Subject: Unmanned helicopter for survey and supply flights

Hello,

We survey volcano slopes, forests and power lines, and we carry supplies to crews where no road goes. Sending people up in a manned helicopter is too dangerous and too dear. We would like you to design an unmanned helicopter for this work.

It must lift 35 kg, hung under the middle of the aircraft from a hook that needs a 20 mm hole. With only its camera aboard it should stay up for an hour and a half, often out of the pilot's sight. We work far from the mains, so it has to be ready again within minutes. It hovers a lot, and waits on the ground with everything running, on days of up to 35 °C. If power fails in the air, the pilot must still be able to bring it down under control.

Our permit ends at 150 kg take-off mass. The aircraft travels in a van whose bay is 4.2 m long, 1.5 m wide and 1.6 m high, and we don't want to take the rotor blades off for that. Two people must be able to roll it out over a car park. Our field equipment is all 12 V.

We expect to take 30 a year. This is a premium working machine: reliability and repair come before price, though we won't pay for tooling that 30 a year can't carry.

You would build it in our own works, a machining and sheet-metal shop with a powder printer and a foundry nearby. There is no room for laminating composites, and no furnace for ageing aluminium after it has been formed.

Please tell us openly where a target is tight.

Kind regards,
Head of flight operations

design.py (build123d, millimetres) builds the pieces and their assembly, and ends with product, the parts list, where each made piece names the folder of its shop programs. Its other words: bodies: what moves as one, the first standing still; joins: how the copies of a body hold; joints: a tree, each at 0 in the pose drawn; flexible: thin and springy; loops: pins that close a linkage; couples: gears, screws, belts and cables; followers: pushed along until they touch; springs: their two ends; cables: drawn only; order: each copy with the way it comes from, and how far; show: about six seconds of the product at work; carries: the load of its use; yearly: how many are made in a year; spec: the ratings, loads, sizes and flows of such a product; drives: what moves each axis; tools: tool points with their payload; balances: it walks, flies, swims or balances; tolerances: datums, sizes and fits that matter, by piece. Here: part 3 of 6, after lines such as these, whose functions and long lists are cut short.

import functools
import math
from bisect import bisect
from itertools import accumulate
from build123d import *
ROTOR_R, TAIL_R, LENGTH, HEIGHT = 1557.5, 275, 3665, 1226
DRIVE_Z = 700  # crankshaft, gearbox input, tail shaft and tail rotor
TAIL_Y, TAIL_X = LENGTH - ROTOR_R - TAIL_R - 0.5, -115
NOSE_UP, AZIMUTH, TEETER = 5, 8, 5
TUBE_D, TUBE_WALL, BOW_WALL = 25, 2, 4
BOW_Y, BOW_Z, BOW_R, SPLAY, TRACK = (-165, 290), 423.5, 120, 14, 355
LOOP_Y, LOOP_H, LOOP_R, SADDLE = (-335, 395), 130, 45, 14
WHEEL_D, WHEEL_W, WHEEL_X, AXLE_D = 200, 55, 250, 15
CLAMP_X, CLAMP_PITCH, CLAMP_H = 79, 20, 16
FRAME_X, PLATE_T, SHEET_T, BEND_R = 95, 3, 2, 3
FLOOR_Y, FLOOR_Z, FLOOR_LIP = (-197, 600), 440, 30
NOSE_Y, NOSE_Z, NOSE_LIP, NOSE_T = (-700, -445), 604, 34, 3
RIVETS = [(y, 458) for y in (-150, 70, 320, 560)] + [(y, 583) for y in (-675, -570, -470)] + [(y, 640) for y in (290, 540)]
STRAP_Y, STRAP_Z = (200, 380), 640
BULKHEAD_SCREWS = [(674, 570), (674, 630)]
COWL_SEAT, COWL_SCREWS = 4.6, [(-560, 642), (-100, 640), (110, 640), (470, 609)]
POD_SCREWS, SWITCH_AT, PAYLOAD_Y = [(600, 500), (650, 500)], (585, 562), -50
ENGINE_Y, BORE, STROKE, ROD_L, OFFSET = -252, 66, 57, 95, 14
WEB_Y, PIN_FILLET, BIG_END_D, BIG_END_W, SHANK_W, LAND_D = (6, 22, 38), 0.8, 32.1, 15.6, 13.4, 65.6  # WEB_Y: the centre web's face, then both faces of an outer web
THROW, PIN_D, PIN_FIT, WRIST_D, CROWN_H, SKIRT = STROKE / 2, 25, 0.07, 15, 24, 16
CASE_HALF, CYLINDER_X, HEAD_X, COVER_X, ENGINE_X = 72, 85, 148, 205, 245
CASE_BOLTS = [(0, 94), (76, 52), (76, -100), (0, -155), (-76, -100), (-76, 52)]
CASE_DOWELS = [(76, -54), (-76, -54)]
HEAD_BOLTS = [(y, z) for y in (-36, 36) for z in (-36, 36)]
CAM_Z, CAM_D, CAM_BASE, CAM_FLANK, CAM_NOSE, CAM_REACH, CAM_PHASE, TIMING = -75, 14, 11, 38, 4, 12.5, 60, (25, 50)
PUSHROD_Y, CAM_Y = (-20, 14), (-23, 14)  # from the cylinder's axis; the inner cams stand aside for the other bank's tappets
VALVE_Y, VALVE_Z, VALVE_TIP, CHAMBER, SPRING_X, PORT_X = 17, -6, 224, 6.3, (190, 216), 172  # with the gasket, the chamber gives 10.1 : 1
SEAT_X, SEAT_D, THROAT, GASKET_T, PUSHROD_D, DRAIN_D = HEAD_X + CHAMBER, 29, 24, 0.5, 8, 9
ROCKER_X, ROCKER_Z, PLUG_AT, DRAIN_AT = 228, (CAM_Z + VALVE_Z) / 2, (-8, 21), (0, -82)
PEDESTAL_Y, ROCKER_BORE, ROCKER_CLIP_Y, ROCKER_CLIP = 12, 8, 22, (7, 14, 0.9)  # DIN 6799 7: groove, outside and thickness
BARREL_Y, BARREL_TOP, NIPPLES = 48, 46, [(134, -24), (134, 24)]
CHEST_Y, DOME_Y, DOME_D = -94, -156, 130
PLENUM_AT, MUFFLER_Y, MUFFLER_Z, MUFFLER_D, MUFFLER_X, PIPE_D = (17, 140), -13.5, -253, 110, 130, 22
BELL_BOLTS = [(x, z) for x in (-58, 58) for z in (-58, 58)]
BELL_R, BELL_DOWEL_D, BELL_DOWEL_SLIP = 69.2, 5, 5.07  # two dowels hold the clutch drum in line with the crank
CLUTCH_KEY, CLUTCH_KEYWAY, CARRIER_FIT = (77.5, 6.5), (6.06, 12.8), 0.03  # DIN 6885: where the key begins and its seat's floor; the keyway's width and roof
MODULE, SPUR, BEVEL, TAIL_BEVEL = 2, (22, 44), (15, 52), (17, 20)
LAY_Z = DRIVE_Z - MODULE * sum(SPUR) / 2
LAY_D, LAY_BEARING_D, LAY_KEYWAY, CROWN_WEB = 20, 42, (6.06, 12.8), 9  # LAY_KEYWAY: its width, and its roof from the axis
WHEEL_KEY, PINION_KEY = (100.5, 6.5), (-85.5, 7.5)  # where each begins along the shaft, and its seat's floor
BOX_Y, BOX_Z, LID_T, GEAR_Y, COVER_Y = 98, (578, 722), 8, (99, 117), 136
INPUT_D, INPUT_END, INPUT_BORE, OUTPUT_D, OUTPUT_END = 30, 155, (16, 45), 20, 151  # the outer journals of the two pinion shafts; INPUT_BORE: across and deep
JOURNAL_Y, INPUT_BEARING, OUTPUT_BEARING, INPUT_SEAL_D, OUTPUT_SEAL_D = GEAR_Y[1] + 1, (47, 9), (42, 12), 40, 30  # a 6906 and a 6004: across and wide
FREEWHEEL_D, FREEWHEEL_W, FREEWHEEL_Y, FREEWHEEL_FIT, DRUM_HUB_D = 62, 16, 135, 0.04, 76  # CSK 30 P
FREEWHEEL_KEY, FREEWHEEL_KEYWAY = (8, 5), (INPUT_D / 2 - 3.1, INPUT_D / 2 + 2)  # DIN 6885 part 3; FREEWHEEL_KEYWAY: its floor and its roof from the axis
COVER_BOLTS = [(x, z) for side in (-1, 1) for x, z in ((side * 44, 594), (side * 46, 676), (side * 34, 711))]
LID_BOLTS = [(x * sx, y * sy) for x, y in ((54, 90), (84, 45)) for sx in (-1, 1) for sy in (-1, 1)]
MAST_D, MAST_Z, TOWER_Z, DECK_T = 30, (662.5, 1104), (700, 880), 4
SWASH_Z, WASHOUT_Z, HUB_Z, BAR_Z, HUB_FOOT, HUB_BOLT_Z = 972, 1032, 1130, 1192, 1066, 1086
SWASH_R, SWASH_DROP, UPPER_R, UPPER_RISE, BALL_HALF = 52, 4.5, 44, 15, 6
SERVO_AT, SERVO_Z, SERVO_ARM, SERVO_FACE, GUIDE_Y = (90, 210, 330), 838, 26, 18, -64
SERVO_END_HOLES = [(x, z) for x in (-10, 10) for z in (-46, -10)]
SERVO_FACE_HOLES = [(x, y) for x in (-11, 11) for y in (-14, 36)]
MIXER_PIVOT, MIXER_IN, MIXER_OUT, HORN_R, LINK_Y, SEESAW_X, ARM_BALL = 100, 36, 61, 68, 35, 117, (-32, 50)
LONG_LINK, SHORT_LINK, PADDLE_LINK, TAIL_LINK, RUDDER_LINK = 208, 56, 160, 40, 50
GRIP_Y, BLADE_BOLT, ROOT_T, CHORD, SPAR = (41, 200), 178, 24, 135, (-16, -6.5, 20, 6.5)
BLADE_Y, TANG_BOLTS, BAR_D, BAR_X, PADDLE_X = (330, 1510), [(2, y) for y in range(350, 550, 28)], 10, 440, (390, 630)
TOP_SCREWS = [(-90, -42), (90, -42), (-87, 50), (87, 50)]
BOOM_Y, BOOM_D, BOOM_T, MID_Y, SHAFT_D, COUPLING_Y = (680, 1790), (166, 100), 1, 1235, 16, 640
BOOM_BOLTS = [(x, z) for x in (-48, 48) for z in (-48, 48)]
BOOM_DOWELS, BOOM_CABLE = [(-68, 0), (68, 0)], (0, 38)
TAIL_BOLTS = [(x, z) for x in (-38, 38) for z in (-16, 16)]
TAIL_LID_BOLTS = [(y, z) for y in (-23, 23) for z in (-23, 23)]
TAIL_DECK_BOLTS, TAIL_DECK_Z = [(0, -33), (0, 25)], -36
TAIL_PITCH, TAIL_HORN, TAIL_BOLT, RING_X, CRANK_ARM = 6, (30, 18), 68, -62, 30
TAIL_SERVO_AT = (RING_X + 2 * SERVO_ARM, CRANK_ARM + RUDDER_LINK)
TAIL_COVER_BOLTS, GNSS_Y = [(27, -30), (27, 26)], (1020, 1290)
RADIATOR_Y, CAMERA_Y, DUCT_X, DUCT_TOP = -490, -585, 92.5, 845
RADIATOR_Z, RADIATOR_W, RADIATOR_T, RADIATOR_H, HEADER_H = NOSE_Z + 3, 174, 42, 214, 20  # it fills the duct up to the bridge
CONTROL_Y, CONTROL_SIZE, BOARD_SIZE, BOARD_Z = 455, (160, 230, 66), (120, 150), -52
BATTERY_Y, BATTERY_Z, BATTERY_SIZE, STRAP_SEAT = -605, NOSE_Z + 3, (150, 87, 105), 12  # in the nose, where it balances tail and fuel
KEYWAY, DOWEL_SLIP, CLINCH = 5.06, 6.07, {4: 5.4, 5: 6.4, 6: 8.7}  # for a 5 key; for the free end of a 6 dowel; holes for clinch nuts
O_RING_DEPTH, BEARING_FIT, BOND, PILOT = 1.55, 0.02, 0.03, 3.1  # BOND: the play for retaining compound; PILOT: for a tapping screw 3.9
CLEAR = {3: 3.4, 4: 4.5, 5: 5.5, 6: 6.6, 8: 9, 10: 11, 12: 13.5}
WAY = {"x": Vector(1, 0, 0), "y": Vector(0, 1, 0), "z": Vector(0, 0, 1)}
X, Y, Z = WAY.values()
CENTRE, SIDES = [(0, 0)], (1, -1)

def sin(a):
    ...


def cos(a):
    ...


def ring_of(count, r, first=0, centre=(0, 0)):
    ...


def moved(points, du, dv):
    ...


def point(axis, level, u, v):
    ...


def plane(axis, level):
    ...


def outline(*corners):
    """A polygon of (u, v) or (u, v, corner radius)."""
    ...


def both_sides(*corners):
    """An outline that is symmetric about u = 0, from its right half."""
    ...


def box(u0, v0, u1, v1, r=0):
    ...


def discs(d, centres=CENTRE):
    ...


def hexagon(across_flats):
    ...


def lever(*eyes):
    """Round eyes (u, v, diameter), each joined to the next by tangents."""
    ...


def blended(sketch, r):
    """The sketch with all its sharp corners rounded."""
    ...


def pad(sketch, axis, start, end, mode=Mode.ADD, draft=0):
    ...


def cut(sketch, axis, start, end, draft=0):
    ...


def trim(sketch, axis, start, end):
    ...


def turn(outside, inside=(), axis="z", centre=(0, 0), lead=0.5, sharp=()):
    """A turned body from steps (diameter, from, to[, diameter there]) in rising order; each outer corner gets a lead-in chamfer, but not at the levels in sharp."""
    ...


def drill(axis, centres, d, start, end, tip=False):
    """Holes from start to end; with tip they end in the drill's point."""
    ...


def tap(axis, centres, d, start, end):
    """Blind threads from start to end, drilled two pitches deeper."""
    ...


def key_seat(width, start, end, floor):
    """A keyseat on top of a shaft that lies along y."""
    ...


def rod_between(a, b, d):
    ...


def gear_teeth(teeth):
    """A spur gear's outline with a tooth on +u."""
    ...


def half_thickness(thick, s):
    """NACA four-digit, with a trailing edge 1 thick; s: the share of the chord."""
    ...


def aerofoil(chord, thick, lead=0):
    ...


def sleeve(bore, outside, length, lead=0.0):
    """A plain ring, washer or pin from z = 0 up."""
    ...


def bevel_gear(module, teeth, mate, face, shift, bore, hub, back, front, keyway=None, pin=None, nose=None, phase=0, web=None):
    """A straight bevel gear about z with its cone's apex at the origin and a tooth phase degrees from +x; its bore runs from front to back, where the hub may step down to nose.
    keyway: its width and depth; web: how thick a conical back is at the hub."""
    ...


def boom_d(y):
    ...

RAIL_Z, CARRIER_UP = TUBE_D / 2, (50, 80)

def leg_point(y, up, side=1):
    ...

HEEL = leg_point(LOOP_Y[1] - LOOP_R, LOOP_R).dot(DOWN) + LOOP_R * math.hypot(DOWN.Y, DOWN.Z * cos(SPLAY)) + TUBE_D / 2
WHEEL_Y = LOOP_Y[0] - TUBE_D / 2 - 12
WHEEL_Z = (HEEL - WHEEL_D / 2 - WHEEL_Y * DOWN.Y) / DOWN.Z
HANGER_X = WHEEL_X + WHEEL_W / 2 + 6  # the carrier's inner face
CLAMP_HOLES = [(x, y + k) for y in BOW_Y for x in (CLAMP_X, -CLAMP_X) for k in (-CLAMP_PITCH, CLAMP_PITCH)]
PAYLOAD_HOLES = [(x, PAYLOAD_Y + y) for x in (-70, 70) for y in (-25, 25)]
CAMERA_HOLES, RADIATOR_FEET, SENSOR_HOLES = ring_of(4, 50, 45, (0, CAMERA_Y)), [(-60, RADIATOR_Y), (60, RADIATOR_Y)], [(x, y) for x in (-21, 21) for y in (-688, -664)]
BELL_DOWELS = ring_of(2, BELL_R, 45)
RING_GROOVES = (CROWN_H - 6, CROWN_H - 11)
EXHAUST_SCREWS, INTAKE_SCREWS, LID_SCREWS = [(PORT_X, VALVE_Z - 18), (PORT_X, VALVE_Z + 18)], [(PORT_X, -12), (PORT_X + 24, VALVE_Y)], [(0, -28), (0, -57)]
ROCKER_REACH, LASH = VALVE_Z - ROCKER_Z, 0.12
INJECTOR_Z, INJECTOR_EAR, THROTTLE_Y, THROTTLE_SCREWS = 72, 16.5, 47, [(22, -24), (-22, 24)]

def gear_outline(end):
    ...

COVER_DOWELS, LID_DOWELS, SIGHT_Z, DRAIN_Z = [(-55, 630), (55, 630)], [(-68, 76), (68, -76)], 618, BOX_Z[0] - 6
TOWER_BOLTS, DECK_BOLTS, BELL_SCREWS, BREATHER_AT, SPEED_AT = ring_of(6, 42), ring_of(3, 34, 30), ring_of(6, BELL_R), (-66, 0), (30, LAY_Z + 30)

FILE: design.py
def spur_cover(way, body, seat, seal_d):
    """The cover of a spur stage, with the seats for the outer bearing and the seal of its pinion shaft."""
    face, outer = way * BOX_Y, way * COVER_Y
    pad(both_sides((52, 580, 12), (63, 625, 20), (58, 680, 20), (42, 722, 9), (14, 731, 20)), "y", face, face + way * 10)
    pad(body, "y", face + way * 10, outer)
    cut(blended(discs(95, [(0, LAY_Z)]) + discs(51, [(0, DRIVE_Z)]), 4), "y", face, way * 118)
    drill("y", [(0, LAY_Z)], 30, face, way * 128)
    drill("y", [(0, DRIVE_Z)], seat[0] - BEARING_FIT, face, way * (JOURNAL_Y + seat[1]))
    drill("y", [(0, DRIVE_Z)], seal_d, face, outer)
    drill("y", COVER_BOLTS, CLEAR[6], face, face + way * 10)
    drill("y", COVER_DOWELS, DOWEL_SLIP, face, face + way * 10)


def make_tail_gear_cover():
    with BuildPart() as part:
        spur_cover(1, lever((0, LAY_Z, 102), (0, DRIVE_Z, 56)), OUTPUT_BEARING, OUTPUT_SEAL_D)
        drill("y", [SPEED_AT], 10, COVER_Y, GEAR_Y[1])  # the rotor pickup ends 1 short of the spur wheel's teeth
    return part.part


def make_clutch_housing():
    """The front spur cover and the bell round the clutch, in one."""
    front, bell = ENGINE_Y + CASE_HALF + 8, discs(148, [(0, DRIVE_Z)])
    with BuildPart() as part:
        keys = [lever((x * 1.02, DRIVE_Z + z * 1.02, 18), (x * 1.3, DRIVE_Z + z * 1.3, 18)) for x, z in BELL_BOLTS if z < 0]  # room for the key at the engine's lower screws
        spur_cover(-1, lever((0, LAY_Z, 102), (0, DRIVE_Z, 150)) - keys, INPUT_BEARING, INPUT_SEAL_D)
        pad(bell, "y", front, -COVER_Y)
        drill("y", [(0, DRIVE_Z)], 129, front, 1 - FREEWHEEL_Y)
        tap("y", moved(BELL_SCREWS, 0, DRIVE_Z), 5, front, front + 11)
        drill("y", moved(BELL_DOWELS, 0, DRIVE_Z), BELL_DOWEL_SLIP, front, front + 10, tip=True)
        drill("y", [c for c in COVER_BOLTS if c[1] > LAY_Z], 11, front, -BOX_Y - 10)
    return part.part


def make_engine_plate():
    with BuildPart() as part:
        pad(blended(discs(152) + box(-68, -68, 68, 68, 10), 12), "z", 0, 8)
        drill("z", CENTRE, 127, 0, 8)
        drill("z", BELL_BOLTS, CLEAR[8], 0, 8)
        drill("z", BELL_SCREWS, CLEAR[5], 0, 8)
        drill("z", BELL_SCREWS, 9, 3, 8)
        drill("z", BELL_DOWELS, BELL_DOWEL_D + 1, 0, 8)
    return part.part


def make_gear_lid():
    top = BOX_Z[1]
    with BuildPart() as part:
        pad(gear_outline(BOX_Y), "z", top, top + LID_T)
        drill("z", CENTRE, 66, top, top + LID_T)
        for holes, d in ((LID_BOLTS, CLEAR[5]), (LID_DOWELS, 6), (TOWER_BOLTS, 6), ([BREATHER_AT], 10)):
            drill("z", holes, d, top, top + LID_T)
    return part.part


def make_mast_tower():
    (low, top), seat = TOWER_Z, BOX_Z[1] + LID_T
    with BuildPart() as part:
        turn([(65.97, low, seat), (98, seat, seat + 8), (66, seat + 8, seat + 14), (50, seat + 14, top - 20), (80, top - 20, top)], [(55 - BEARING_FIT, low, low + 13), (44, low + 13, top - 13), (55 - BEARING_FIT, top - 13, top)])
        drill("z", TOWER_BOLTS, CLEAR[6], seat, seat + 8)
        tap("z", DECK_BOLTS, 5, top, top - 10)
    return part.part


def make_mast():
    (low, top), bearing = MAST_Z, TOWER_Z[0] + 13
    with BuildPart() as part:
        turn([(MAST_D, low, bearing), (35, bearing, bearing + 10), (MAST_D, bearing + 10, TOWER_Z[1]), (MAST_D - 0.04, TOWER_Z[1], top)])
        tap("z", CENTRE, 12, low, low + 26)
        cut(lever((0, low + 7, 8), (0, low + 31, 8)), "x", MAST_D / 2 - 4, MAST_D)
        drill("x", [(0, HUB_BOLT_Z)], 8, -20, 20)
    return part.part


def make_mast_collar():
    with BuildPart() as part:
        turn([(37, 0, 5), (46, 5, 17)], [(MAST_D, 0, 17)])
        drill("x", [(0, 11)], 6, 0, 25)
    return part.part


def set_screw(d, length):  # ISO 4026
    with BuildPart() as part:
        turn([(d, -length, 0)])
        cut(hexagon(d / 2), "z", 0, -d / 2)
    return part.part


def make_end_washer(bore=8.4, outside=28, thick=3):
    return sleeve(bore, outside, thick)


def spur_pinion(shoulder, journal, end):
    """A pinion on its shaft, from the inner end."""
    turn([(15.01, 89, BOX_Y), (19, BOX_Y, GEAR_Y[0]), (shoulder, GEAR_Y[0], JOURNAL_Y), (journal + 0.01, JOURNAL_Y, end)])
    pad(gear_teeth(SPUR[0]), "z", *GEAR_Y)


def make_pinion_shaft():
    """The gearbox's input. It carries the freewheel, whose key is shut in a closed seat; its hollow end clears the crank's screw."""
    half, corner = FREEWHEEL_KEY[0] / 2, 1.6
    with BuildPart() as part:
        spur_pinion(34, INPUT_D, INPUT_END)
        drill("z", CENTRE, INPUT_BORE[0], INPUT_END, INPUT_END - INPUT_BORE[1], tip=True)
        cut(box(-half, FREEWHEEL_Y - corner, half, FREEWHEEL_Y + FREEWHEEL_W + corner, corner), "y", FREEWHEEL_KEYWAY[0], INPUT_D)
    return part.part


def make_output_pinion_shaft():
    """It carries the sleeve of the tail shaft."""
    with BuildPart() as part:
        spur_pinion(26, OUTPUT_D, OUTPUT_END)
        drill("x", [(0, 144)], 5, -12, 12)
    return part.part


def freewheel():
    """The clutch slips before the freewheel reaches its rated torque."""
    half = FREEWHEEL_KEY[0] / 2 + 0.02
    with BuildPart() as part:
        turn([(FREEWHEEL_D, 0, FREEWHEEL_W)], [(INPUT_D, 0, FREEWHEEL_W)], lead=0.4)
        cut(box(-half, 0, half, FREEWHEEL_KEYWAY[1]), "z", 0, FREEWHEEL_W)
    return part.part


def make_spur_wheel():
    with BuildPart() as part:
        pad(gear_teeth(SPUR[1]), "z", *GEAR_Y)
        turn([(29, BOX_Y, GEAR_Y[0] + 1)], lead=0)
        cut(discs(LAY_D) + box(0, -LAY_KEYWAY[0] / 2, LAY_KEYWAY[1], LAY_KEYWAY[0] / 2), "z", BOX_Y, GEAR_Y[1])
        drill("z", ring_of(6, 26, 30), 19, *GEAR_Y)
    return part.part


LAY_END, LAY_SHOULDERS = GEAR_Y[1] - 0.5, (-54, 86)


def make_lay_shaft():
    """Hardened, tempered and ground; the wheels' keyseats run out at its ends."""
    end = LAY_END
    with BuildPart() as part:
        turn([(LAY_D, -end, LAY_SHOULDERS[0]), (23, *LAY_SHOULDERS), (LAY_D, LAY_SHOULDERS[1], end)], axis="y")
        for way in SIDES:
            tap("y", CENTRE, 6, way * end, way * (end - 14))
            key_seat(6, *sorted((way * (WHEEL_KEY[0] - 3), way * (end + 4))), WHEEL_KEY[1])
        key_seat(6, PINION_KEY[0], PINION_KEY[0] + 28, PINION_KEY[1])
    return part.part


def crown_wheel():
    """All four bevel gears come from a gear cutter."""
    return bevel_gear(3, BEVEL[1], BEVEL[0], 22, -0.3, MAST_D, 44, TOWER_Z[0] - LAY_Z, MAST_Z[0] - LAY_Z - 0.5, keyway=(8, 3.6), nose=37, phase=AZIMUTH - 90 + 180 / BEVEL[1], web=CROWN_WEB)


def bevel_pinion():
    return bevel_gear(3, *BEVEL, 22, 0.3, LAY_D, 29, 86, -LAY_SHOULDERS[0], keyway=(6, 1.6))


def sight_glass():
    with BuildPart() as part:
        turn([(16.08, -9, 0), (22, 0, 3)])
    return part.part


# ---- Servos and swashplate. A servo's output turns about its own y, and its arm points to -x
def servo_case():
    with BuildPart() as part:
        pad(box(-15, -18, 15, 42, 3), "y", SERVO_FACE, SERVO_FACE + 56)
        drill("y", CENTRE, 10.06, SERVO_FACE, SERVO_FACE + 14)
        drill("z", [(x, SERVO_FACE - y) for x, y in SERVO_END_HOLES], 4, 42, 33)
        drill("y", SERVO_FACE_HOLES, 4, SERVO_FACE, SERVO_FACE + 7)
    return part.part


def servo_output():
    with BuildPart() as part:
        pad(discs(10), "y", BALL_HALF + 6, SERVO_FACE + 13.9)
        pad(hexagon(8), "y", BALL_HALF + 0.3, BALL_HALF + 6)
        drill("y", CENTRE, 4, BALL_HALF, BALL_HALF + 12)
    return part.part


def make_servo_arm():
    with BuildPart() as part:
        pad(lever((0, 0, 17), (-SERVO_ARM, 0, 10)), "z", 0, 6)
        cut(hexagon(8.1), "z", 0, 6)
        drill("z", [(-SERVO_ARM, 0)], 4, 0, 6)
    return part.part


def turned_by(points, a):
    return [(u * cos(a) - v * sin(a), u * sin(a) + v * cos(a)) for u, v in points]


SERVO_SCREWS = [p for a in SERVO_AT for p in turned_by([(SWASH_R + SERVO_ARM + x, SERVO_FACE - y) for x, y in SERVO_END_HOLES], a)]
GUIDE_SCREWS = [(-11, GUIDE_Y), (11, GUIDE_Y)]


def make_servo_deck():
    with BuildPart() as part:
        pad(outline((-115, -40, 20), (-72, -110, 20), (72, -110, 20), (115, -40, 20), (115, 60, 20), (80, 104, 20), (-80, 104, 20), (-115, 60, 20)), "z", 0, DECK_T)
        drill("z", CENTRE, 48, 0, DECK_T)
        drill("z", [p for a in SERVO_AT for p in turned_by([(SWASH_R + 3, 0)], a)], 26, 0, DECK_T)
        for holes, d in ((SERVO_SCREWS + GUIDE_SCREWS, CLEAR[4]), (DECK_BOLTS, CLEAR[5]), (TOP_SCREWS, CLINCH[5])):
            drill("z", holes, d, 0, DECK_T)
    return part.part


def make_swash_guide():
    """A ball on the standing ring's pin rides in its bore."""
    foot, pin = TOWER_Z[1] + DECK_T, SWASH_Z - SWASH_DROP
    with BuildPart() as part:
        pad(both_sides((17, foot), (17, foot + 14, 4), (8, foot + 30, 4), (8, pin + 36, 2)), "y", GUIDE_Y + 6, GUIDE_Y - 6)
        cut(lever((0, pin - 28, 6.2), (0, pin + 28, 6.2)), "y", GUIDE_Y + 6, GUIDE_Y - 6)
        drill("z", [(0, GUIDE_Y)], 9.6, pin + 36, pin - 34, tip=True)
        tap("z", GUIDE_SCREWS, 4, foot, foot + 9)
    return part.part


def guide_ball():
    with BuildPart() as part:
        Sphere(4.75)
        drill("z", CENTRE, 5, -5, 5)
    return part.part


def swash_ball():  # GE 30 C
    with BuildPart() as part:
        Sphere(20.35)
        trim(discs(50) - discs(MAST_D), "z", -11, 11)
    return part.part


def swash_seat():
    with BuildPart() as part:
        pad(discs(47), "z", -9, 9)
        Sphere(20.38, mode=Mode.SUBTRACT)
    return part.part


def make_turning_ring():
    """Its rim is bevelled, so that the long rods can lean inward."""
    flat = UPPER_R - BALL_HALF
    with BuildPart() as part:
        turn([(55 - BOND, -9, 0), (60, 0, 8), (78, 8, UPPER_RISE + 5), (78, UPPER_RISE + 5, UPPER_RISE + 9, 72)], [(44, -9, UPPER_RISE - 9), (46.97, UPPER_RISE - 9, UPPER_RISE + 9)])
        trim(box(-flat, -flat, flat, flat), "z", -9, UPPER_RISE + 9)
        for axis in "xy":
            for way in SIDES:
                tap(axis, [(0, UPPER_RISE)], 4, way * flat, way * (flat - 8))
    return part.part


def make_standing_ring():
    """The guide pin stands on -y, and a servo's rod every 120 degrees from +y."""
    flat = SWASH_R - BALL_HALF
    with BuildPart() as part:
        turn([(2 * flat + 2, -11.5, 0.5)], [(67, -11.5, -9), (72 + BOND, -9, 0.5)])
        trim(outline(*ring_of(6, flat / cos(30))), "z", -12, 1)
        for a in (*SERVO_AT, 270):
            add(rod_between((flat * cos(a), flat * sin(a), -SWASH_DROP), (35 * cos(a), 35 * sin(a), -SWASH_DROP), 4), mode=Mode.SUBTRACT)
    return part.part


# ---- Rotor head
GUIDE_PINS, WASHOUT_X = [(0, -21), (0, 21)], 24


def make_washout_block():
    with BuildPart() as part:
        pad(box(-WASHOUT_X, -27, WASHOUT_X, 27, 16), "z", -12, 12)
        drill("z", CENTRE, MAST_D + 0.03, -12, 12)
        drill("z", GUIDE_PINS, 4.1, -12, 12)
        drill("x", CENTRE, 4, -24, 24)
    return part.part


def make_washout_arm():
    with BuildPart() as part:
        pad(lever((-UPPER_R, 0, 10), (0, 0, 15), (UPPER_R, 0, 10)), "z", 0, 5.8)
        drill("z", CENTRE, 5, 0, 6)
        drill("z", [(-UPPER_R, 0), (UPPER_R, 0)], 4, 0, 6)
    return part.part


def make_radius_link():
    """A long hinge that swings in one plane only, and so drives the swashplate."""
    with BuildPart() as part:
        pad(lever((0, 0, 11), (0, -14, 9)), "x", -WASHOUT_X, 5.8)
        trim(outline((-WASHOUT_X, 6), (-WASHOUT_X, -6), (-10, -6, 3.5), (-5, -14), (6, -14), (6, 6)), "y", -6, 6)
        drill("x", CENTRE, 5, -24, 6)
        tap("z", CENTRE, 4, -14, -6)
    return part.part

def make_hub():
    window = BAR_Z - 17.3, BAR_Z + 17.3  # its edges stop the seesaw at 15 degrees
    with BuildPart() as part:
        pad(both_sides((26, HUB_FOOT), (26, HUB_Z - 24, 4), (40, HUB_Z - 21), (40, HUB_Z + 21), (21, HUB_Z + 24, 4), (21, HEIGHT, 10)), "x", -21, 21)
        trim(both_sides((21, HUB_FOOT), (21, HUB_Z + 12, 20), (14, HUB_Z + 28, 8), (14, HEIGHT, 8)), "y", -40, 40)
        cut(box(-12.5, window[0], 12.5, window[1], 3.2), "x", -21, 21)
        drill("z", CENTRE, MAST_D, HUB_FOOT, MAST_Z[1] + 1)
        drill("z", GUIDE_PINS, 4, HUB_FOOT, HUB_FOOT + 12)
        drill("x", [(0, HUB_BOLT_Z)], 8, -21, 21)
        drill("y", [(0, HUB_Z)], 20, -40, 40)
        drill("y", [(0, BAR_Z)], 6, -21, 21)
        for way in SIDES:
            drill("y", [(0, HUB_Z)], 30, way * 40, way * 24)
    return part.part


SPINDLE_Y, HORN_SCREWS = 123, [(62, 0), (80, 0)]


def make_spindle():
    """Hardened, tempered and ground; its screws are of class 12.9."""
    with BuildPart() as part:
        turn([(15, -SPINDLE_Y, SPINDLE_Y)], axis="y")
        for way in SIDES:
            tap("y", CENTRE, 10, way * SPINDLE_Y, way * (SPINDLE_Y - 22))
    return part.part


def make_grip():
    inner, outer = GRIP_Y
    with BuildPart() as part:
        turn([(44, inner, 118), (44, 118, 134, 50), (50, 134, outer)], [(32 - BEARING_FIT, inner, inner + 9), (27, inner + 9, 101), (32 - BEARING_FIT, 101, 110), (32.5, 110, outer)], "y", sharp=(101, outer))
        cut(box(142, -ROOT_T / 2, outer + 10, ROOT_T / 2, 5.5), "x", -30, 30)
        for way in SIDES:
            cut(box(-30, 160, 30, outer), "z", way * 22, way * 30)
        cut(box(inner, -20, 90, 20), "x", 20, 30)
        drill("x", HORN_SCREWS, 5, 20, 10)
        drill("z", [(0, BLADE_BOLT)], 12, -30, 30)
    return part.part


def make_pitch_horn():
    face = LINK_Y + BALL_HALF
    with BuildPart() as part:
        pad(outline((20, 88), (20, face + 2), (48, face + 2, 6), (54, face), (HORN_R + 6, face), (HORN_R + 6, face + 7), (28, face + 13, 4), (28, 88)), "z", -7, 7)
        drill("x", HORN_SCREWS, CLEAR[5], 20, 28)
        drill("y", [(HORN_R, 0)], 4, face, face + 10)
    return part.part


def make_blade_root():
    with BuildPart() as part:
        pad(outline((-27, BLADE_BOLT - 26, 20), (27, BLADE_BOLT - 26, 20), (27, 215, 30), (SPAR[2] - 0.1, 270, 30), (SPAR[2] - 0.1, 562, 4), (SPAR[0] + 0.1, 562, 4), (SPAR[0] + 0.1, 270, 30), (-27, 215, 30)), "z", -ROOT_T / 2, ROOT_T / 2)
        for way in SIDES:
            cut(outline((215, way * ROOT_T / 2), (265, way * (SPAR[3] - 0.1), 30), (572, way * (SPAR[3] - 0.1)), (572, way * 20), (215, way * 20)), "x", -30, 30)
        drill("z", [(0, BLADE_BOLT)], 12, -20, 20)
        drill("z", TANG_BOLTS, 6, -20, 20)
    return part.part


BLADE_T, BLADE_SKIN, WEIGHT_D, WEIGHT_X = 19, 1.65, 8, 26.3


def blade_cell(*stations):
    upper = [(x, half_thickness(BLADE_T, 0.25 - x / CHORD) - BLADE_SKIN) for x in stations]
    return upper + [(x, -z) for x, z in upper[::-1]]


BLADE_CELLS = [blade_cell(-17.7, -28, -39, -50), blade_cell(-51.7, -64, -76, -88), [(SPAR[0], SPAR[1]), (SPAR[2], SPAR[1]), (SPAR[2], SPAR[3]), (SPAR[0], SPAR[3])]]


def make_main_blade():
    """A lead rod in its nose brings the centre of mass forward to a third of the chord."""
    with BuildPart() as part:
        pad(aerofoil(CHORD, BLADE_T), "y", *BLADE_Y)
        for cell in BLADE_CELLS:
            cut(outline(*cell), "y", *BLADE_Y)
        drill("y", [(WEIGHT_X, 0)], WEIGHT_D + 0.2, *BLADE_Y)
        drill("z", TANG_BOLTS, 6, -20, 20)
    return part.part


def make_blade_cuff():
    with BuildPart() as part:
        loft([plane("y", y) * aerofoil(c, t, lead) for y, c, t, lead in ((272, 84, 24, 8), (BLADE_Y[0], CHORD, BLADE_T, 0))])
        cut(box(*SPAR), "y", 260, BLADE_Y[0])
        cut(box(SPAR[0] - 0.6, SPAR[1] - 0.6, SPAR[2] + 0.6, SPAR[3] + 0.6), "y", 260, 280)
    return part.part


def make_blade_tip():
    tip = math.sqrt(ROTOR_R ** 2 - 80 ** 2)
    with BuildPart() as part:
        loft([plane("y", y) * aerofoil(c, t, lead) for y, c, t, lead in ((BLADE_Y[1], CHORD, BLADE_T, 0), (BLADE_Y[1] + 25, CHORD - 12, 15, -6), (tip, 80, 7, -24))])
        pad(box(SPAR[0] + 0.15, SPAR[1] + 0.15, SPAR[2] - 0.15, SPAR[3] - 0.15, 1), "y", BLADE_Y[1] - 40, BLADE_Y[1])
    return part.part


def make_seesaw():
    with BuildPart() as part:
        turn([(26, -SEESAW_X, SEESAW_X)], [(19 - BEARING_FIT / 2, -SEESAW_X, -SEESAW_X + 5), (11, -SEESAW_X + 5, SEESAW_X - 5), (19 - BEARING_FIT / 2, SEESAW_X - 5, SEESAW_X)], "x")
        trim(box(-SEESAW_X, -12, SEESAW_X, 12), "z", -20, 20)
        for way in SIDES:
            drill("y", [(0, 0), (way * MIXER_PIVOT, 0)], 5, way * 12, 0)
    return part.part


def make_mixer():
    """From its pivot, inboard; the long rod's ball is the farther one."""
    balls, face = [(MIXER_IN - MIXER_PIVOT, 0), (MIXER_OUT - MIXER_PIVOT, 0)], LINK_Y - BALL_HALF
    with BuildPart() as part:
        pad(lever((0, 0, 15), (*balls[0], 10)), "y", face - 6, face)
        pad(discs(15), "y", 12.1, face)
        drill("y", CENTRE, 6, 12, face)
        drill("y", balls, 4, face - 6, face)
    return part.part


def make_stabiliser_bar():
    with BuildPart() as part:
        turn([(BAR_D, -BAR_X, BAR_X)], axis="x", lead=0)
        drill("z", [(s * x, 0) for s in SIDES for x in (SEESAW_X + 8, PADDLE_X[0] - 7)], 3, -6, 6)
    return part.part


def make_paddle_arm():
    """On the bar's -x side; it reaches round to the teeter axis."""
    (ball, y), x = ARM_BALL, -SEESAW_X
    with BuildPart() as part:
        pad(outline((x - 1, -10), (x - 1, y - 5, 4), (ball - BALL_HALF, y - 5), (ball - BALL_HALF, y + 5), (x - 15, y + 5, 12), (x - 15, -10)), "z", -9, 9)
        trim(lever((0, 0, 18), (y, 0, 10)), "x", x - 15, 0)
        pad(discs(12.5), "x", x - 1, x)
        drill("x", CENTRE, BAR_D, x - 15, x)
        drill("z", [(x - 8, 0)], 3, -10, 10)
        tap("x", [(y, 0)], 4, ball - BALL_HALF, ball - BALL_HALF - 8)
    return part.part


def make_paddle():
    """On the bar's +x end, its nose toward -y."""
    root, tip = PADDLE_X
    with BuildPart() as part:
        loft([plane("x", x) * Rot(0, 0, 180) * aerofoil(c, t, lead) for x, c, t, lead in ((root, 84, 16, 0), (root + 40, 104, 16, 0), (tip - 60, 104, 15, 0), (tip - 20, 92, 10, -4), (tip, 60, 5, -14))], ruled=True)
        turn([(20, root - 16, root + 2)], axis="x", lead=2)
        drill("x", CENTRE, BAR_D + 0.3, root - 16, BAR_X)
        drill("z", [(root - 7, 0)], 3.4, -12, 12)
    return part.part


def make_link_rod(length):
    """Threaded M4 at both ends; length is the link's, from ball to ball."""
    with BuildPart() as part:
        turn([(4, 9, length - 9)], lead=0.4)
    return part.part


# ---- Tail
def cone(start, end, inset):
    return boom_d(start) - 2 * inset, start, end, boom_d(end) - 2 * inset


def make_boom_shell():
    """The upper or the lower half."""
    with BuildPart() as part:
        turn([cone(*BOOM_Y, 0)], [cone(*BOOM_Y, BOOM_T)], "y", lead=0)
        trim(box(-100, 0, 100, 100), "y", BOOM_Y[0] + 0.5, BOOM_Y[1] - 0.5)
        drill("z", [(0, y) for y in GNSS_Y], 12, 0, 100)  # antenna leads above, drains below
    return part.part


def make_boom_flange():
    front = BOOM_Y[0]
    with BuildPart() as part:
        turn([cone(front, front + 30, BOOM_T + 0.1)], [(21.95, front, front + 12), (152, front + 12, front + 30)], "y", lead=0)
        drill("y", ring_of(4, 36), 30, front, front + 12)
        drill("y", BOOM_BOLTS + BOOM_DOWELS, 6, front, front + 12)
    return part.part


def make_boom_frame():
    with BuildPart() as part:
        turn([cone(MID_Y, MID_Y + 12, BOOM_T + 0.1)], [(21.95, MID_Y, MID_Y + 12)], "y", lead=0)
        drill("y", ring_of(6, 39), 34, MID_Y, MID_Y + 12)
    return part.part


def make_boom_end():
    """It closes the boom and carries the tail pinion's two bearings."""
    end = BOOM_Y[1]
    with BuildPart() as part:
        turn([(36, end - 40, end - 12), cone(end - 12, end, BOOM_T + 0.1), (43.97, end, end + 12)], [(28 - BEARING_FIT, end - 40, end - 32), (22, end - 32, end + 4), (28 - BEARING_FIT, end + 4, end + 12)], "y")
        drill("y", TAIL_BOLTS, 5, end - 12, end)
        drill("y", [BOOM_CABLE], 10, end - 12, end)
    return part.part


FRONT_SHAFT, REAR_SHAFT, SHAFT_WALL, SHAFT_SOCKET = (152, COUPLING_Y - 6), (COUPLING_Y + 6, BOOM_Y[1] - 40), 2.1, 32
CENTRING_DEPTH, CENTRING_SLIP = (12, 8), 12.03  # a pin through the rubber disc centres the front shaft in the rear one


def make_drive_shaft(span, socket, pilot=0):
    """Hardened, ground tube: the needles run on it. socket, pilot: how deep its rear and its front end are reamed."""
    with BuildPart() as part:
        turn([(SHAFT_D, *span)], [(SHAFT_D - 2 * SHAFT_WALL, *span)], "y", lead=0)
        drill("y", CENTRE, 12, span[1], span[1] - socket)
        if pilot:
            drill("y", CENTRE, CENTRING_SLIP, span[0], span[0] + pilot)
        drill("x", [(span[0] + 16, 0), (span[1] - 16, 0)], 5, -10, 10)
    return part.part


def make_drive_sleeve():
    with BuildPart() as part:
        turn([(28, 137, 180)], [(20, 137, 151.5), (SHAFT_D, 151.5, 180)], "y")
        drill("x", [(144, 0), (FRONT_SHAFT[0] + 16, 0)], 5, -15, 15)
    return part.part


def make_coupling_hub():
    """From the middle of the rubber disc."""
    with BuildPart() as part:
        turn([(58, 6, 14), (26, 14, 30)], [(SHAFT_D, 6, 30)], "y")
        drill("x", [(22, 0)], 5, -15, 15)
        drill("y", ring_of(2, 20, 45), 8, 6, 14)
    return part.part


def make_coupling_disc():
    with BuildPart() as part:
        pad(discs(60), "z", -6, 6)
        drill("z", ring_of(4, 20, 45), 7.5, -6, 6)
        drill("z", CENTRE, 14, -6, 6)
    return part.part


# The tail gearbox and what it carries are drawn about the point where its two shafts cross
BOOM_FACE = BOOM_Y[1] - TAIL_Y


def make_tail_case():
    with BuildPart() as part:
        pad(box(BOOM_FACE, TAIL_DECK_Z, 32, 32), "x", -28, 32)
        pad(box(-44, -23, 44, 23, 6), "y", BOOM_FACE, BOOM_FACE + 6)
        drill("x", CENTRE, 50, -28, 20)
        drill("x", CENTRE, 28 - BEARING_FIT, 20, 28)
        drill("x", CENTRE, 21, 20, 29)
        drill("y", CENTRE, 44, BOOM_FACE, -10)
        drill("y", TAIL_BOLTS, CLEAR[5], BOOM_FACE, BOOM_FACE + 6)
        tap("x", TAIL_LID_BOLTS, 4, -28, -20)
        tap("z", TAIL_DECK_BOLTS, 5, TAIL_DECK_Z, TAIL_DECK_Z + 9.5)
        tap("z", TAIL_COVER_BOLTS, 4, 32, 24)
    return part.part


def make_tail_lid():
    with BuildPart() as part:
        pad(box(-29, -29, 29, 29, 6), "x", -28, -34)
        pad(discs(36), "x", -28, -40)
        pad(discs(49.97), "x", -26, -28)
        drill("x", CENTRE, 28 - BEARING_FIT, -26, -36)
        drill("x", CENTRE, 21, -26, -40)
        drill("x", TAIL_LID_BOLTS, CLEAR[4], -28, -34)
    return part.part


def tail_pinion():
    return bevel_gear(2, *TAIL_BEVEL, 7, 0, 12, 17, 30, 13, pin=26)


def tail_gear():
    return bevel_gear(2, *TAIL_BEVEL[::-1], 7, 0, 12, 17, 28, 11, pin=24)


def make_tail_pinion_shaft():
    with BuildPart() as part:
        turn([(12, -110, -13)], axis="y")
        drill("x", [(-26, 0)], 3, -10, 10)
        drill("x", [(REAR_SHAFT[1] - 16 - TAIL_Y, 0)], 5, -10, 10)
    return part.part


# The tail rotor's own axes: z outboard from the hub's middle, x along a blade, y toward its nose
def make_tail_shaft():
    with BuildPart() as part:
        turn([(12, TAIL_X - 28, TAIL_X - 20), (16, TAIL_X - 20, TAIL_X + 11), (12, TAIL_X + 11, 11)])
        drill("x", [(0, TAIL_X + 24)], 3, -10, 10)
        drill("y", CENTRE, 4, -10, 10)
        cut(lever((0, -62, 4), (0, -34, 4)), "x", 3.5, 10)
    return part.part


TAIL_ARM, TANG_END, TAIL_BOLT_D = 46, 150, 6


def make_tail_hub():
    with BuildPart() as part:
        turn([(8, -TAIL_ARM, -14), (10.5, -14, -13), (24, -13, 13), (10.5, 13, 14), (8, 14, TAIL_ARM)], axis="x", lead=0.4)
        drill("z", CENTRE, 12, -15, 15)
        drill("y", CENTRE, 4, -15, 15)
        for way in SIDES:
            tap("x", CENTRE, 5, way * TAIL_ARM, way * (TAIL_ARM - 11))
    return part.part


def make_tail_grip():
    with BuildPart() as part:
        turn([(26, 14, TAIL_BOLT + 9)], [(16 - BEARING_FIT / 2, 14, 19), (11, 19, 35), (16 - BEARING_FIT / 2, 35, TAIL_BOLT + 9)], "x", sharp=(19, 35, TAIL_BOLT + 9))
        cut(box(52, -4, TAIL_BOLT + 20, 4, 3.2), "y", -15, 15)
        cut(box(14, -15, 40, 15), "y", 12, 15)
        for way in SIDES:
            cut(box(TAIL_BOLT - 8, -15, TAIL_BOLT + 9, 15), "z", way * 11.5, way * 15)
        drill("y", [(TAIL_HORN[0], 0)], 4, 0, 15)
        drill("z", [(TAIL_BOLT, 0)], TAIL_BOLT_D, -15, 15)
    return part.part


def tang_outline(grow=0.0):
    eye, strip = 9 + grow, 6 + grow
    return outline((TAIL_BOLT - 9 - 40 * grow, -eye, 8), (TAIL_BOLT + 6, -eye), (TAIL_BOLT + 16, -strip), (TANG_END + grow, -strip, 3), (TANG_END + grow, strip, 3), (TAIL_BOLT + 16, strip), (TAIL_BOLT + 6, eye), (TAIL_BOLT - 9 - 40 * grow, eye, 8))


def make_tail_tang():
    """Bonded in the blade, it takes its 3 kN to the bolt."""
    with BuildPart() as part:
        pad(tang_outline(), "z", -1.5, 1.5)
        drill("z", [(TAIL_BOLT, 0)], TAIL_BOLT_D, -2, 2)
    return part.part


def make_tail_blade():
    with BuildPart() as part:
        loft([plane("x", x) * aerofoil(c, t, lead) for x, c, t, lead in ((TAIL_BOLT + 16, 32, 7.8, 5), (TAIL_BOLT + 62, 62, 7.2, 0), (TAIL_R - 14, 62, 5.2, 0), (TAIL_R - 3, 48, 3.6, -5))], ruled=True)
        pad(outline((TAIL_BOLT - 10, -12, 2), (TAIL_BOLT + 18, -12), (TAIL_BOLT + 30, -2), (TAIL_BOLT + 30, 6), (TAIL_BOLT + 18, 12), (TAIL_BOLT - 10, 12, 2)), "z", -4, 4)
        cut(tang_outline(0.25), "z", -1.6, 1.6)
        drill("z", [(TAIL_BOLT, 0)], TAIL_BOLT_D + 0.4, -5, 5)
        drill("z", [(TANG_END - 2, 0)], 3, -5, 5)  # lets out powder, air and spare glue
    return part.part


CROSS_Z = -TAIL_LINK - TAIL_HORN[1] * sin(TAIL_PITCH)
RING_Z = TAIL_X - RING_X
SLIDER_END = RING_Z - 12.5


def make_pitch_slider():
    span, flat = TAIL_HORN[0], TAIL_HORN[1] - BALL_HALF
    with BuildPart() as part:
        pad(outline((-span - 5, -flat, 2), (14, -flat, 6), (14, 3, 3.5), (span + 5, 3, 2), (span + 5, flat, 2), (-14, flat, 6), (-14, -3, 3.5), (-span - 5, -3, 2)), "z", CROSS_Z - 4, CROSS_Z + 4)
        pad(discs(23), "z", RING_Z + 3.5, CROSS_Z)
        pad(discs(20 - BOND), "z", SLIDER_END, CROSS_Z)
        cut(discs(12.06) + box(0, -2.03, 7.9, 2.03), "z", -70, 0)
        for way in SIDES:
            drill("y", [(way * span, CROSS_Z)], 4, way * flat, 0)
    return part.part


def make_pitch_ring():
    with BuildPart() as part:
        turn([(44, -5, 3.5)], [(29, -5, -3.5), (32 + BOND, -3.5, 3.5)])
        cut(box(-30, -10, -21, 10), "z", -5, 4)
        drill("x", CENTRE, 4, -22, -15)
    return part.part


BELLCRANK_Z = TAIL_DECK_Z - SERVO_FACE + BALL_HALF  # its underside, level with the servo arm's


def make_ball_stud():
    """It tapers, so that the tail links pass it."""
    reach = -BELLCRANK_Z - 3 - 21
    with BuildPart() as part:
        turn([(4, -4.5, -1.1), (3.1, -1.1, 0), (8, 0, 6), (8, 6, 11, 5.4), (5.4, 11, reach - 6, 4.4), (4.4, reach - 6, reach)], lead=0.3, sharp=(-1.1, reach))
        fillet(part.edges().filter_by(GeomType.CIRCLE).filter_by_position(Axis.Z, 10, 12), 6)
        add(Solid.make_sphere(2.97, Plane((0, 0, reach))))
    return part.part


def make_bellcrank():
    with BuildPart() as part:
        pad(blended(lever((0, -CRANK_ARM, 11), (0, 0, 13)) + lever((0, 0, 13), (SERVO_ARM, 0, 10)), 3.5), "z", 0, 6)
        pad(discs(13), "z", 0, 7.9)
        drill("z", [(0, -CRANK_ARM)], 6, 0, 6)
        drill("z", CENTRE, 8, 0, 8)
        drill("z", [(SERVO_ARM, 0)], 4, 0, 6)
    return part.part


TAIL_SERVO_SCREWS = [(TAIL_SERVO_AT[0] + x, TAIL_SERVO_AT[1] - y) for x, y in SERVO_FACE_HOLES]


def make_tail_deck():
    with BuildPart() as part:
        pad(outline((-26, -41, 4), (26, -41, 4), (26, 34, 10), (8, 52, 10), (8, 101, 6), (-28, 101, 6), (-28, 40, 6), (RING_X - 8, 38, 6), (RING_X - 8, 22, 6), (-26, 12, 6)), "z", 0, DECK_T)
        for holes, d in ((TAIL_DECK_BOLTS, CLEAR[5]), (TAIL_SERVO_SCREWS, CLEAR[4]), ([TAIL_SERVO_AT], 14), ([(RING_X, CRANK_ARM)], 6)):
            drill("z", holes, d, 0, DECK_T)
    return part.part


# ---- Places, in the airframe's axes
STANCE = Pos(0, 0, HEEL) * Rot(-NOSE_UP, 0, 0)
HOME, ENGINE, TAIL_BOX, BOOM = Pos(), Pos(0, ENGINE_Y, DRIVE_Z), Pos(0, TAIL_Y, DRIVE_Z), Pos(0, 0, DRIVE_Z)


def facing(at, way, x_dir=None):
    return Plane(Vector(at), x_dir or (Y if abs(way.X) > 0.9 else X), way).location


def on(axis, level, centres=CENTRE, way=1, frames=(HOME,)):
    """Places on a plane, their z along the axis or against it, in each of the frames."""
    return [frame * facing(point(axis, level, *c), WAY[axis] * way) for frame in frames for c in centres]


def paired(axis, level, centres=CENTRE, way=1, frame=HOME):
    """The same on both sides of the middle, pointing outward or inward."""
    return [p for side in SIDES for p in on(axis, side * level, centres, side * way, [frame])]


def each(frames, *places):
    return [frame * p for frame in frames for p in places]


def spot(frame, *at):
    return (frame * Pos(*at)).position


def heading(frame, way):
    return spot(frame, *way) - frame.position


def settle(error, low=-25.0, high=25.0):
    """The angle at which a link fits."""
    for _ in range(40):
        middle = (low + high) / 2
        low, high = (middle, high) if error(middle) * error(low) > 0 else (low, middle)
    return low


LEG_UP = [leg_point(0, 1, side) - leg_point(0, 0, side) for side in SIDES]
SKIDS = [facing(leg_point(0, 0, side), Y.cross(up), Y) for side, up in zip(SIDES, LEG_UP)]
FEET = [facing(leg_point(y, 0, side), up, Y) for side, up in zip(SIDES, LEG_UP) for y in BOW_Y]
LOOP_ENDS = [facing(leg_point(y, LOOP_H, side), Y * way, up) for side, up in zip(SIDES, LEG_UP) for y, way in zip(BOW_Y, (-1, 1))]
AXLES = paired("x", HANGER_X, [(WHEEL_Y, WHEEL_Z)], -1)
CLAMPS = [Pos(x, y, BOW_Z) for y in BOW_Y for x in (CLAMP_X, -CLAMP_X)]
FLOOR_TOP, OUTSIDE_X, DECK_Z = FLOOR_Z + SHEET_T, FRAME_X + PLATE_T, TOWER_Z[1] + DECK_T
CONTROL, BATTERY, NOSE_UNDER = Pos(0, CONTROL_Y, FLOOR_Z), Pos(0, BATTERY_Y, BATTERY_Z), NOSE_Z - NOSE_T
FAN = Pos(0, RADIATOR_Y + RADIATOR_T / 2, RADIATOR_Z + RADIATOR_H / 2)
FOOT_SEAT = math.sqrt((TUBE_D / 2 - TUBE_WALL) ** 2 - 5 ** 2)  # where an M6 head meets the inside of the skid

BANKS = [ENGINE * Pos(0, side * OFFSET, 0) for side in SIDES]  # port, starboard
BARRELS = [BANKS[0], BANKS[1] * Rot(0, 0, 180)]
PISTONS = each(BARRELS, facing((THROW + ROD_L, 0, 0), X, -Z))
RODS = each(BARRELS, facing((THROW, 0, 0), Y))
VALVES = each(BARRELS, *[Pos(0, y, VALVE_Z) for y in (-VALVE_Y, VALVE_Y)])
PUSHRODS = [barrel * Pos(lift, y, CAM_Z) for barrel, lift in zip(BARRELS, (0.07, 0)) for y in PUSHROD_Y]
ROCKERS = each(VALVES, facing((ROCKER_X, 0, ROCKER_Z - VALVE_Z), -Y))
CAMSHAFT = ENGINE * facing((0, 0, CAM_Z), -Y) * Rot(0, 0, -90 / TIMING[1])
CAMS = [ENGINE * facing((0, side * (OFFSET + y), CAM_Z), -Y) * Rot(0, 0, -CAM_PHASE if side * y > 0 else CAM_PHASE) for side in SIDES for y in CAM_Y]
PLUGS = [bank * facing((side * (SEAT_X + 19), *PLUG_AT), X * side, Y * side) for bank, side in zip(BANKS, SIDES)]
INJECTORS = [bank * facing((side * (PORT_X + 19), VALVE_Y, INJECTOR_Z), X * side, Y * side) for bank, side in zip(BANKS, SIDES)]
EXHAUSTS = [bank * facing((side * PORT_X, -BARREL_Y, VALVE_Z), -Y, Z) for bank, side in zip(BANKS, SIDES)]
SHOES = [ENGINE * Rot(0, a, 0) for a in (0, 120, 240)]
THROTTLE = ENGINE * Pos(0, THROTTLE_Y, PLENUM_AT[1])
MUFFLER = ENGINE * facing((0, MUFFLER_Y, MUFFLER_Z), X)
PINIONS, LAY = paired("y", 0, [(0, DRIVE_Z)], -1), Pos(0, 0, LAY_Z)  # input, tail output

HEAD, SWASH, SWASH_PIVOT = Rot(0, 0, -AZIMUTH), Pos(0, 0, SWASH_Z), Pos(0, 0, SWASH_Z + UPPER_RISE)
HALVES = [HEAD, HEAD * Rot(0, 0, 180)]
SERVOS = [Rot(0, 0, a) * Pos(SWASH_R + SERVO_ARM, 0, SERVO_Z) for a in SERVO_AT] + [TAIL_BOX * facing((*TAIL_SERVO_AT, TAIL_DECK_Z - SERVO_FACE), -Y)]
WASHOUT = each(HALVES, facing((-WASHOUT_X - 0.1, 0, WASHOUT_Z), -X))
RADIUS_LINKS = each(HALVES, Pos(0, -UPPER_R, WASHOUT_Z))
SEESAW = HEAD * Pos(0, 0, BAR_Z) * Rot(0, -TEETER, 0)
UPPER_BALLS = each(HALVES, facing((UPPER_R, 0, SWASH_Z + UPPER_RISE), X))
MIXER_BALLS = [facing((x - MIXER_PIVOT, LINK_Y, 0), Y) for x in (MIXER_IN, MIXER_OUT)]
HORN_BALL, BAR_BALL, WASHOUT_BALL = facing((HORN_R, LINK_Y, 0), -Y), facing((*ARM_BALL, 0), X), Pos(UPPER_R, 0, 5.8 + BALL_HALF)


def fitted(pivot, axis, ball, other, length):
    """The pivot, turned about its axis until its ball lies a link's length from the other one."""
    turned = lambda a: pivot * Rot(*(axis * a))
    return turned(settle(lambda a: ((turned(a) * ball).position - other.position).length - length))


MIXERS = [fitted(SEESAW * Rot(0, 0, 180 * k) * Pos(MIXER_PIVOT, 0, 0), Y, MIXER_BALLS[0], UPPER_BALLS[k], LONG_LINK) for k in (0, 1)]
GRIPS = [fitted(HALVES[k] * Pos(0, 0, HUB_Z), Y, HORN_BALL, MIXERS[k] * MIXER_BALLS[1], SHORT_LINK) for k in (0, 1)]
BAR = fitted(SEESAW, X, BAR_BALL, WASHOUT[0] * WASHOUT_BALL, PADDLE_LINK)
BAR_ENDS = [BAR, BAR * Rot(0, 0, 180)]
TAIL_ROTOR = facing((TAIL_X, TAIL_Y, DRIVE_Z), -X, Z)
TAIL_HALVES = [TAIL_ROTOR, TAIL_ROTOR * Rot(0, 0, 180)]
TAIL_GRIPS = each(TAIL_HALVES, Rot(-TAIL_PITCH, 0, 0))
PITCH_RING, BELLCRANK = TAIL_ROTOR * Pos(0, 0, RING_Z), TAIL_BOX * Pos(RING_X, CRANK_ARM, BELLCRANK_Z)
TAIL_BEARINGS = on("y", BOOM_FACE - 40, frames=[TAIL_BOX]) + on("y", BOOM_FACE + 4, frames=[TAIL_BOX]) + on("x", 20, frames=[TAIL_BOX]) + on("x", -28, CENTRE, -1, [TAIL_BOX])
ARM_BALL_AT = facing((-SERVO_ARM, 0, 0), -Y)

# Each link: its name, then the body and the place of its two balls; a ball's z points to its screw's head
LINKS = [*[(f"servo rod {k + 1}", f"servo {k + 1}", SERVOS[k] * ARM_BALL_AT, "standing ring", Rot(0, 0, a) * facing((SWASH_R, 0, SWASH_Z - SWASH_DROP), X)) for k, a in enumerate(SERVO_AT)],
         *[(f"long rod {k + 1}", "turning ring", UPPER_BALLS[k], f"mixer {k + 1}", MIXERS[k] * MIXER_BALLS[0]) for k in (0, 1)],
         *[(f"pitch link {k + 1}", f"blade {k + 1}", GRIPS[k] * HORN_BALL, f"mixer {k + 1}", MIXERS[k] * MIXER_BALLS[1]) for k in (0, 1)],
         *[(f"paddle rod {k + 1}", f"washout arm {k + 1}", WASHOUT[k] * WASHOUT_BALL, "stabiliser", BAR_ENDS[k] * BAR_BALL) for k in (0, 1)],
         *[(f"tail link {k + 1}", "pitch slider", TAIL_HALVES[k] * facing((*TAIL_HORN, CROSS_Z), Y), f"tail blade {k + 1}", TAIL_GRIPS[k] * facing((*TAIL_HORN, 0), Y)) for k in (0, 1)],
         ("rudder rod", "servo 4", SERVOS[3] * ARM_BALL_AT, "bellcrank", BELLCRANK * facing((SERVO_ARM, 0, -BALL_HALF), -Z))]
DRIVE_BALLS = each(HALVES, facing((0, -UPPER_R, SWASH_Z + UPPER_RISE), -Y))
BALLS = [ball for link in LINKS for ball in link[2::2]] + DRIVE_BALLS


def toward(ball, other):
    """A rod end's place: its shank toward the other ball, its eye as square to its own as it can be."""
    way = (other.position - ball.position).normalized()
    return facing(ball.position, way, heading(ball, Z).cross(way))


ROD_ENDS = [end for link in LINKS for end in (toward(link[2], link[4]), toward(link[4], link[2]))] + [toward(*pair) for pair in zip(DRIVE_BALLS, RADIUS_LINKS)]
LOCKED_ENDS = [k for k in range(1, len(ROD_ENDS) + 1) if k not in (20, 22)]  # the tail links have room for one lock nut

PLACES = {
    # Landing gear
    "Bow": [Pos(0, y, 0) for y in BOW_Y],
    "Skid": SKIDS,
    "Foot plug": FEET,
    "Loop plug": LOOP_ENDS,
    "Foot screw": on("z", FOOT_SEAT, CENTRE, -1, FEET),
    "Loop screw": on("z", -TUBE_D / 2, CENTRE, -1, LOOP_ENDS),
    "Bow clamp": CLAMPS + each(CLAMPS, Rot(180, 0, 0)),
    "Clamp screw": on("z", BOW_Z - CLAMP_H - 0.5, CLAMP_HOLES, -1),
    "Wheel carrier": [Pos(0, WHEEL_Y, 0) * Rot(0, 0, a) for a in (0, 180)],
    "Carrier screw": [facing(leg_point(LOOP_Y[0] + TUBE_D / 2, up, side), Y) for side in SIDES for up in CARRIER_UP],
    "Axle": AXLES,
    "Wheel": each(AXLES, Pos(0, 0, WHEEL_W / 2 + 6.5)),
    # Frame
    "Side plate": on("x", FRAME_X) + on("x", -OUTSIDE_X),
    "Floor": [HOME],
    "Nose deck": [HOME],
    "Tank shelf": [HOME],
    "Bulkhead": [HOME],
    "Rivet": paired("x", OUTSIDE_X, RIVETS[:4]),
    "Nose rivet": paired("x", OUTSIDE_X, RIVETS[4:7]),
    "Plate nut": on("x", FRAME_X, COWL_SCREWS + POD_SCREWS, -1) + on("x", -FRAME_X, COWL_SCREWS),
    "Clinch nut": on("z", FLOOR_TOP, CLAMP_HOLES + PAYLOAD_HOLES),
    "Bulkhead screw": paired("x", OUTSIDE_X, BULKHEAD_SCREWS),
    "Shelf nut": paired("x", FRAME_X - SHEET_T, RIVETS[7:] + [(y, STRAP_Z) for y in STRAP_Y], -1),
    "Shelf screw": paired("x", OUTSIDE_X, RIVETS[7:]),
    "Payload bracket": [HOME],
    "Payload screw": on("z", FLOOR_Z - 4, PAYLOAD_HOLES, -1),
    "Sensor bracket": [HOME],
    "Bracket nut": on("z", NOSE_UNDER - SHEET_T, SENSOR_HOLES, -1),
    "Bracket screw": on("z", NOSE_Z, SENSOR_HOLES),
    "Pod bracket": [HOME],
    "Pod screw": on("x", OUTSIDE_X + PLATE_T, POD_SCREWS),
    # Engine
    "Rear crankcase": [ENGINE],
    "Front crankcase": [ENGINE],
    "Front cover": [ENGINE],
    "Case screw": on("y", CHEST_Y, CASE_BOLTS, -1, [ENGINE]),
    "Case dowel": on("y", -8, CASE_DOWELS, 1, [ENGINE]) + on("y", -CASE_HALF - 8, CASE_DOWELS, 1, [ENGINE]),
    "Main bearing outer": paired("y", 40, frame=ENGINE),
    "Main bearing inner": paired("y", 40, frame=ENGINE),
    "Crank seal": on("y", CASE_HALF - 7, frames=[ENGINE]),
    "Rear crank": [ENGINE],
    "Front crank": [ENGINE],
    "Centre web": [ENGINE],
    "Clutch key": [ENGINE * Pos(0, *CLUTCH_KEY)],
    "Rotor key": [ENGINE * Pos(0, -101.5, 7)],
    "Crank washer": on("y", -104, CENTRE, -1, [ENGINE]),
    "Crank screw, thread lock": on("y", 95, frames=[ENGINE]) + on("y", -107, CENTRE, -1, [ENGINE]),
    "Connecting rod": RODS,
    "Big-end bearing": each(RODS, Pos(0, 0, -BIG_END_W / 2)),
    "Piston pin": each(RODS, Pos(ROD_L, 0, -28)),
    "Pin plug": [p for rod in RODS for p in paired("z", 28, [(ROD_L, 0)], 1, rod)],
    "Piston": PISTONS,
    "Piston ring": each(PISTONS, *[Pos(0, 0, z + 0.025) for z in RING_GROOVES]),
    "Cylinder": BARRELS,
    "Head gasket": BARRELS,
    "Port head": BANKS[:1],
    "Starboard head": BANKS[1:],
    "Valve seat": VALVES,
    "Valve guide": VALVES,
    "Head screw": on("x", COVER_X, HEAD_BOLTS, 1, BARRELS),
    "Rocker cover": BARRELS,
    "Cover gasket": BARRELS,
    "Rocker cover screw": on("x", ENGINE_X - 2.75, LID_SCREWS, 1, BARRELS),
    "Camshaft": [CAMSHAFT],
    "Cam": CAMS,
    "Cam gear": [CAMSHAFT],
    "Cam gear pin": on("x", -13, [(0, 85.5)], 1, [CAMSHAFT]),
    "Crank gear": on("y", -74, CENTRE, -1, [ENGINE]),
    "Pushrod": PUSHRODS,
    "Tappet": PUSHRODS,
    "Rocker": ROCKERS,
    "Lash screw": on("x", VALVE_TIP + LASH + 12, frames=VALVES),
    "Lash nut": on("x", ROCKER_X + 4, frames=VALVES),
    "Rocker shaft": on("y", 0, [(ROCKER_X, ROCKER_Z)], 1, BARRELS),
    "Rocker clip": [p for barrel in BARRELS for p in paired("y", ROCKER_CLIP_Y, [(ROCKER_X, ROCKER_Z)], 1, barrel)[::-1]],
    "Valve": VALVES,
    "Valve spring": on("x", SPRING_X[0], frames=VALVES),
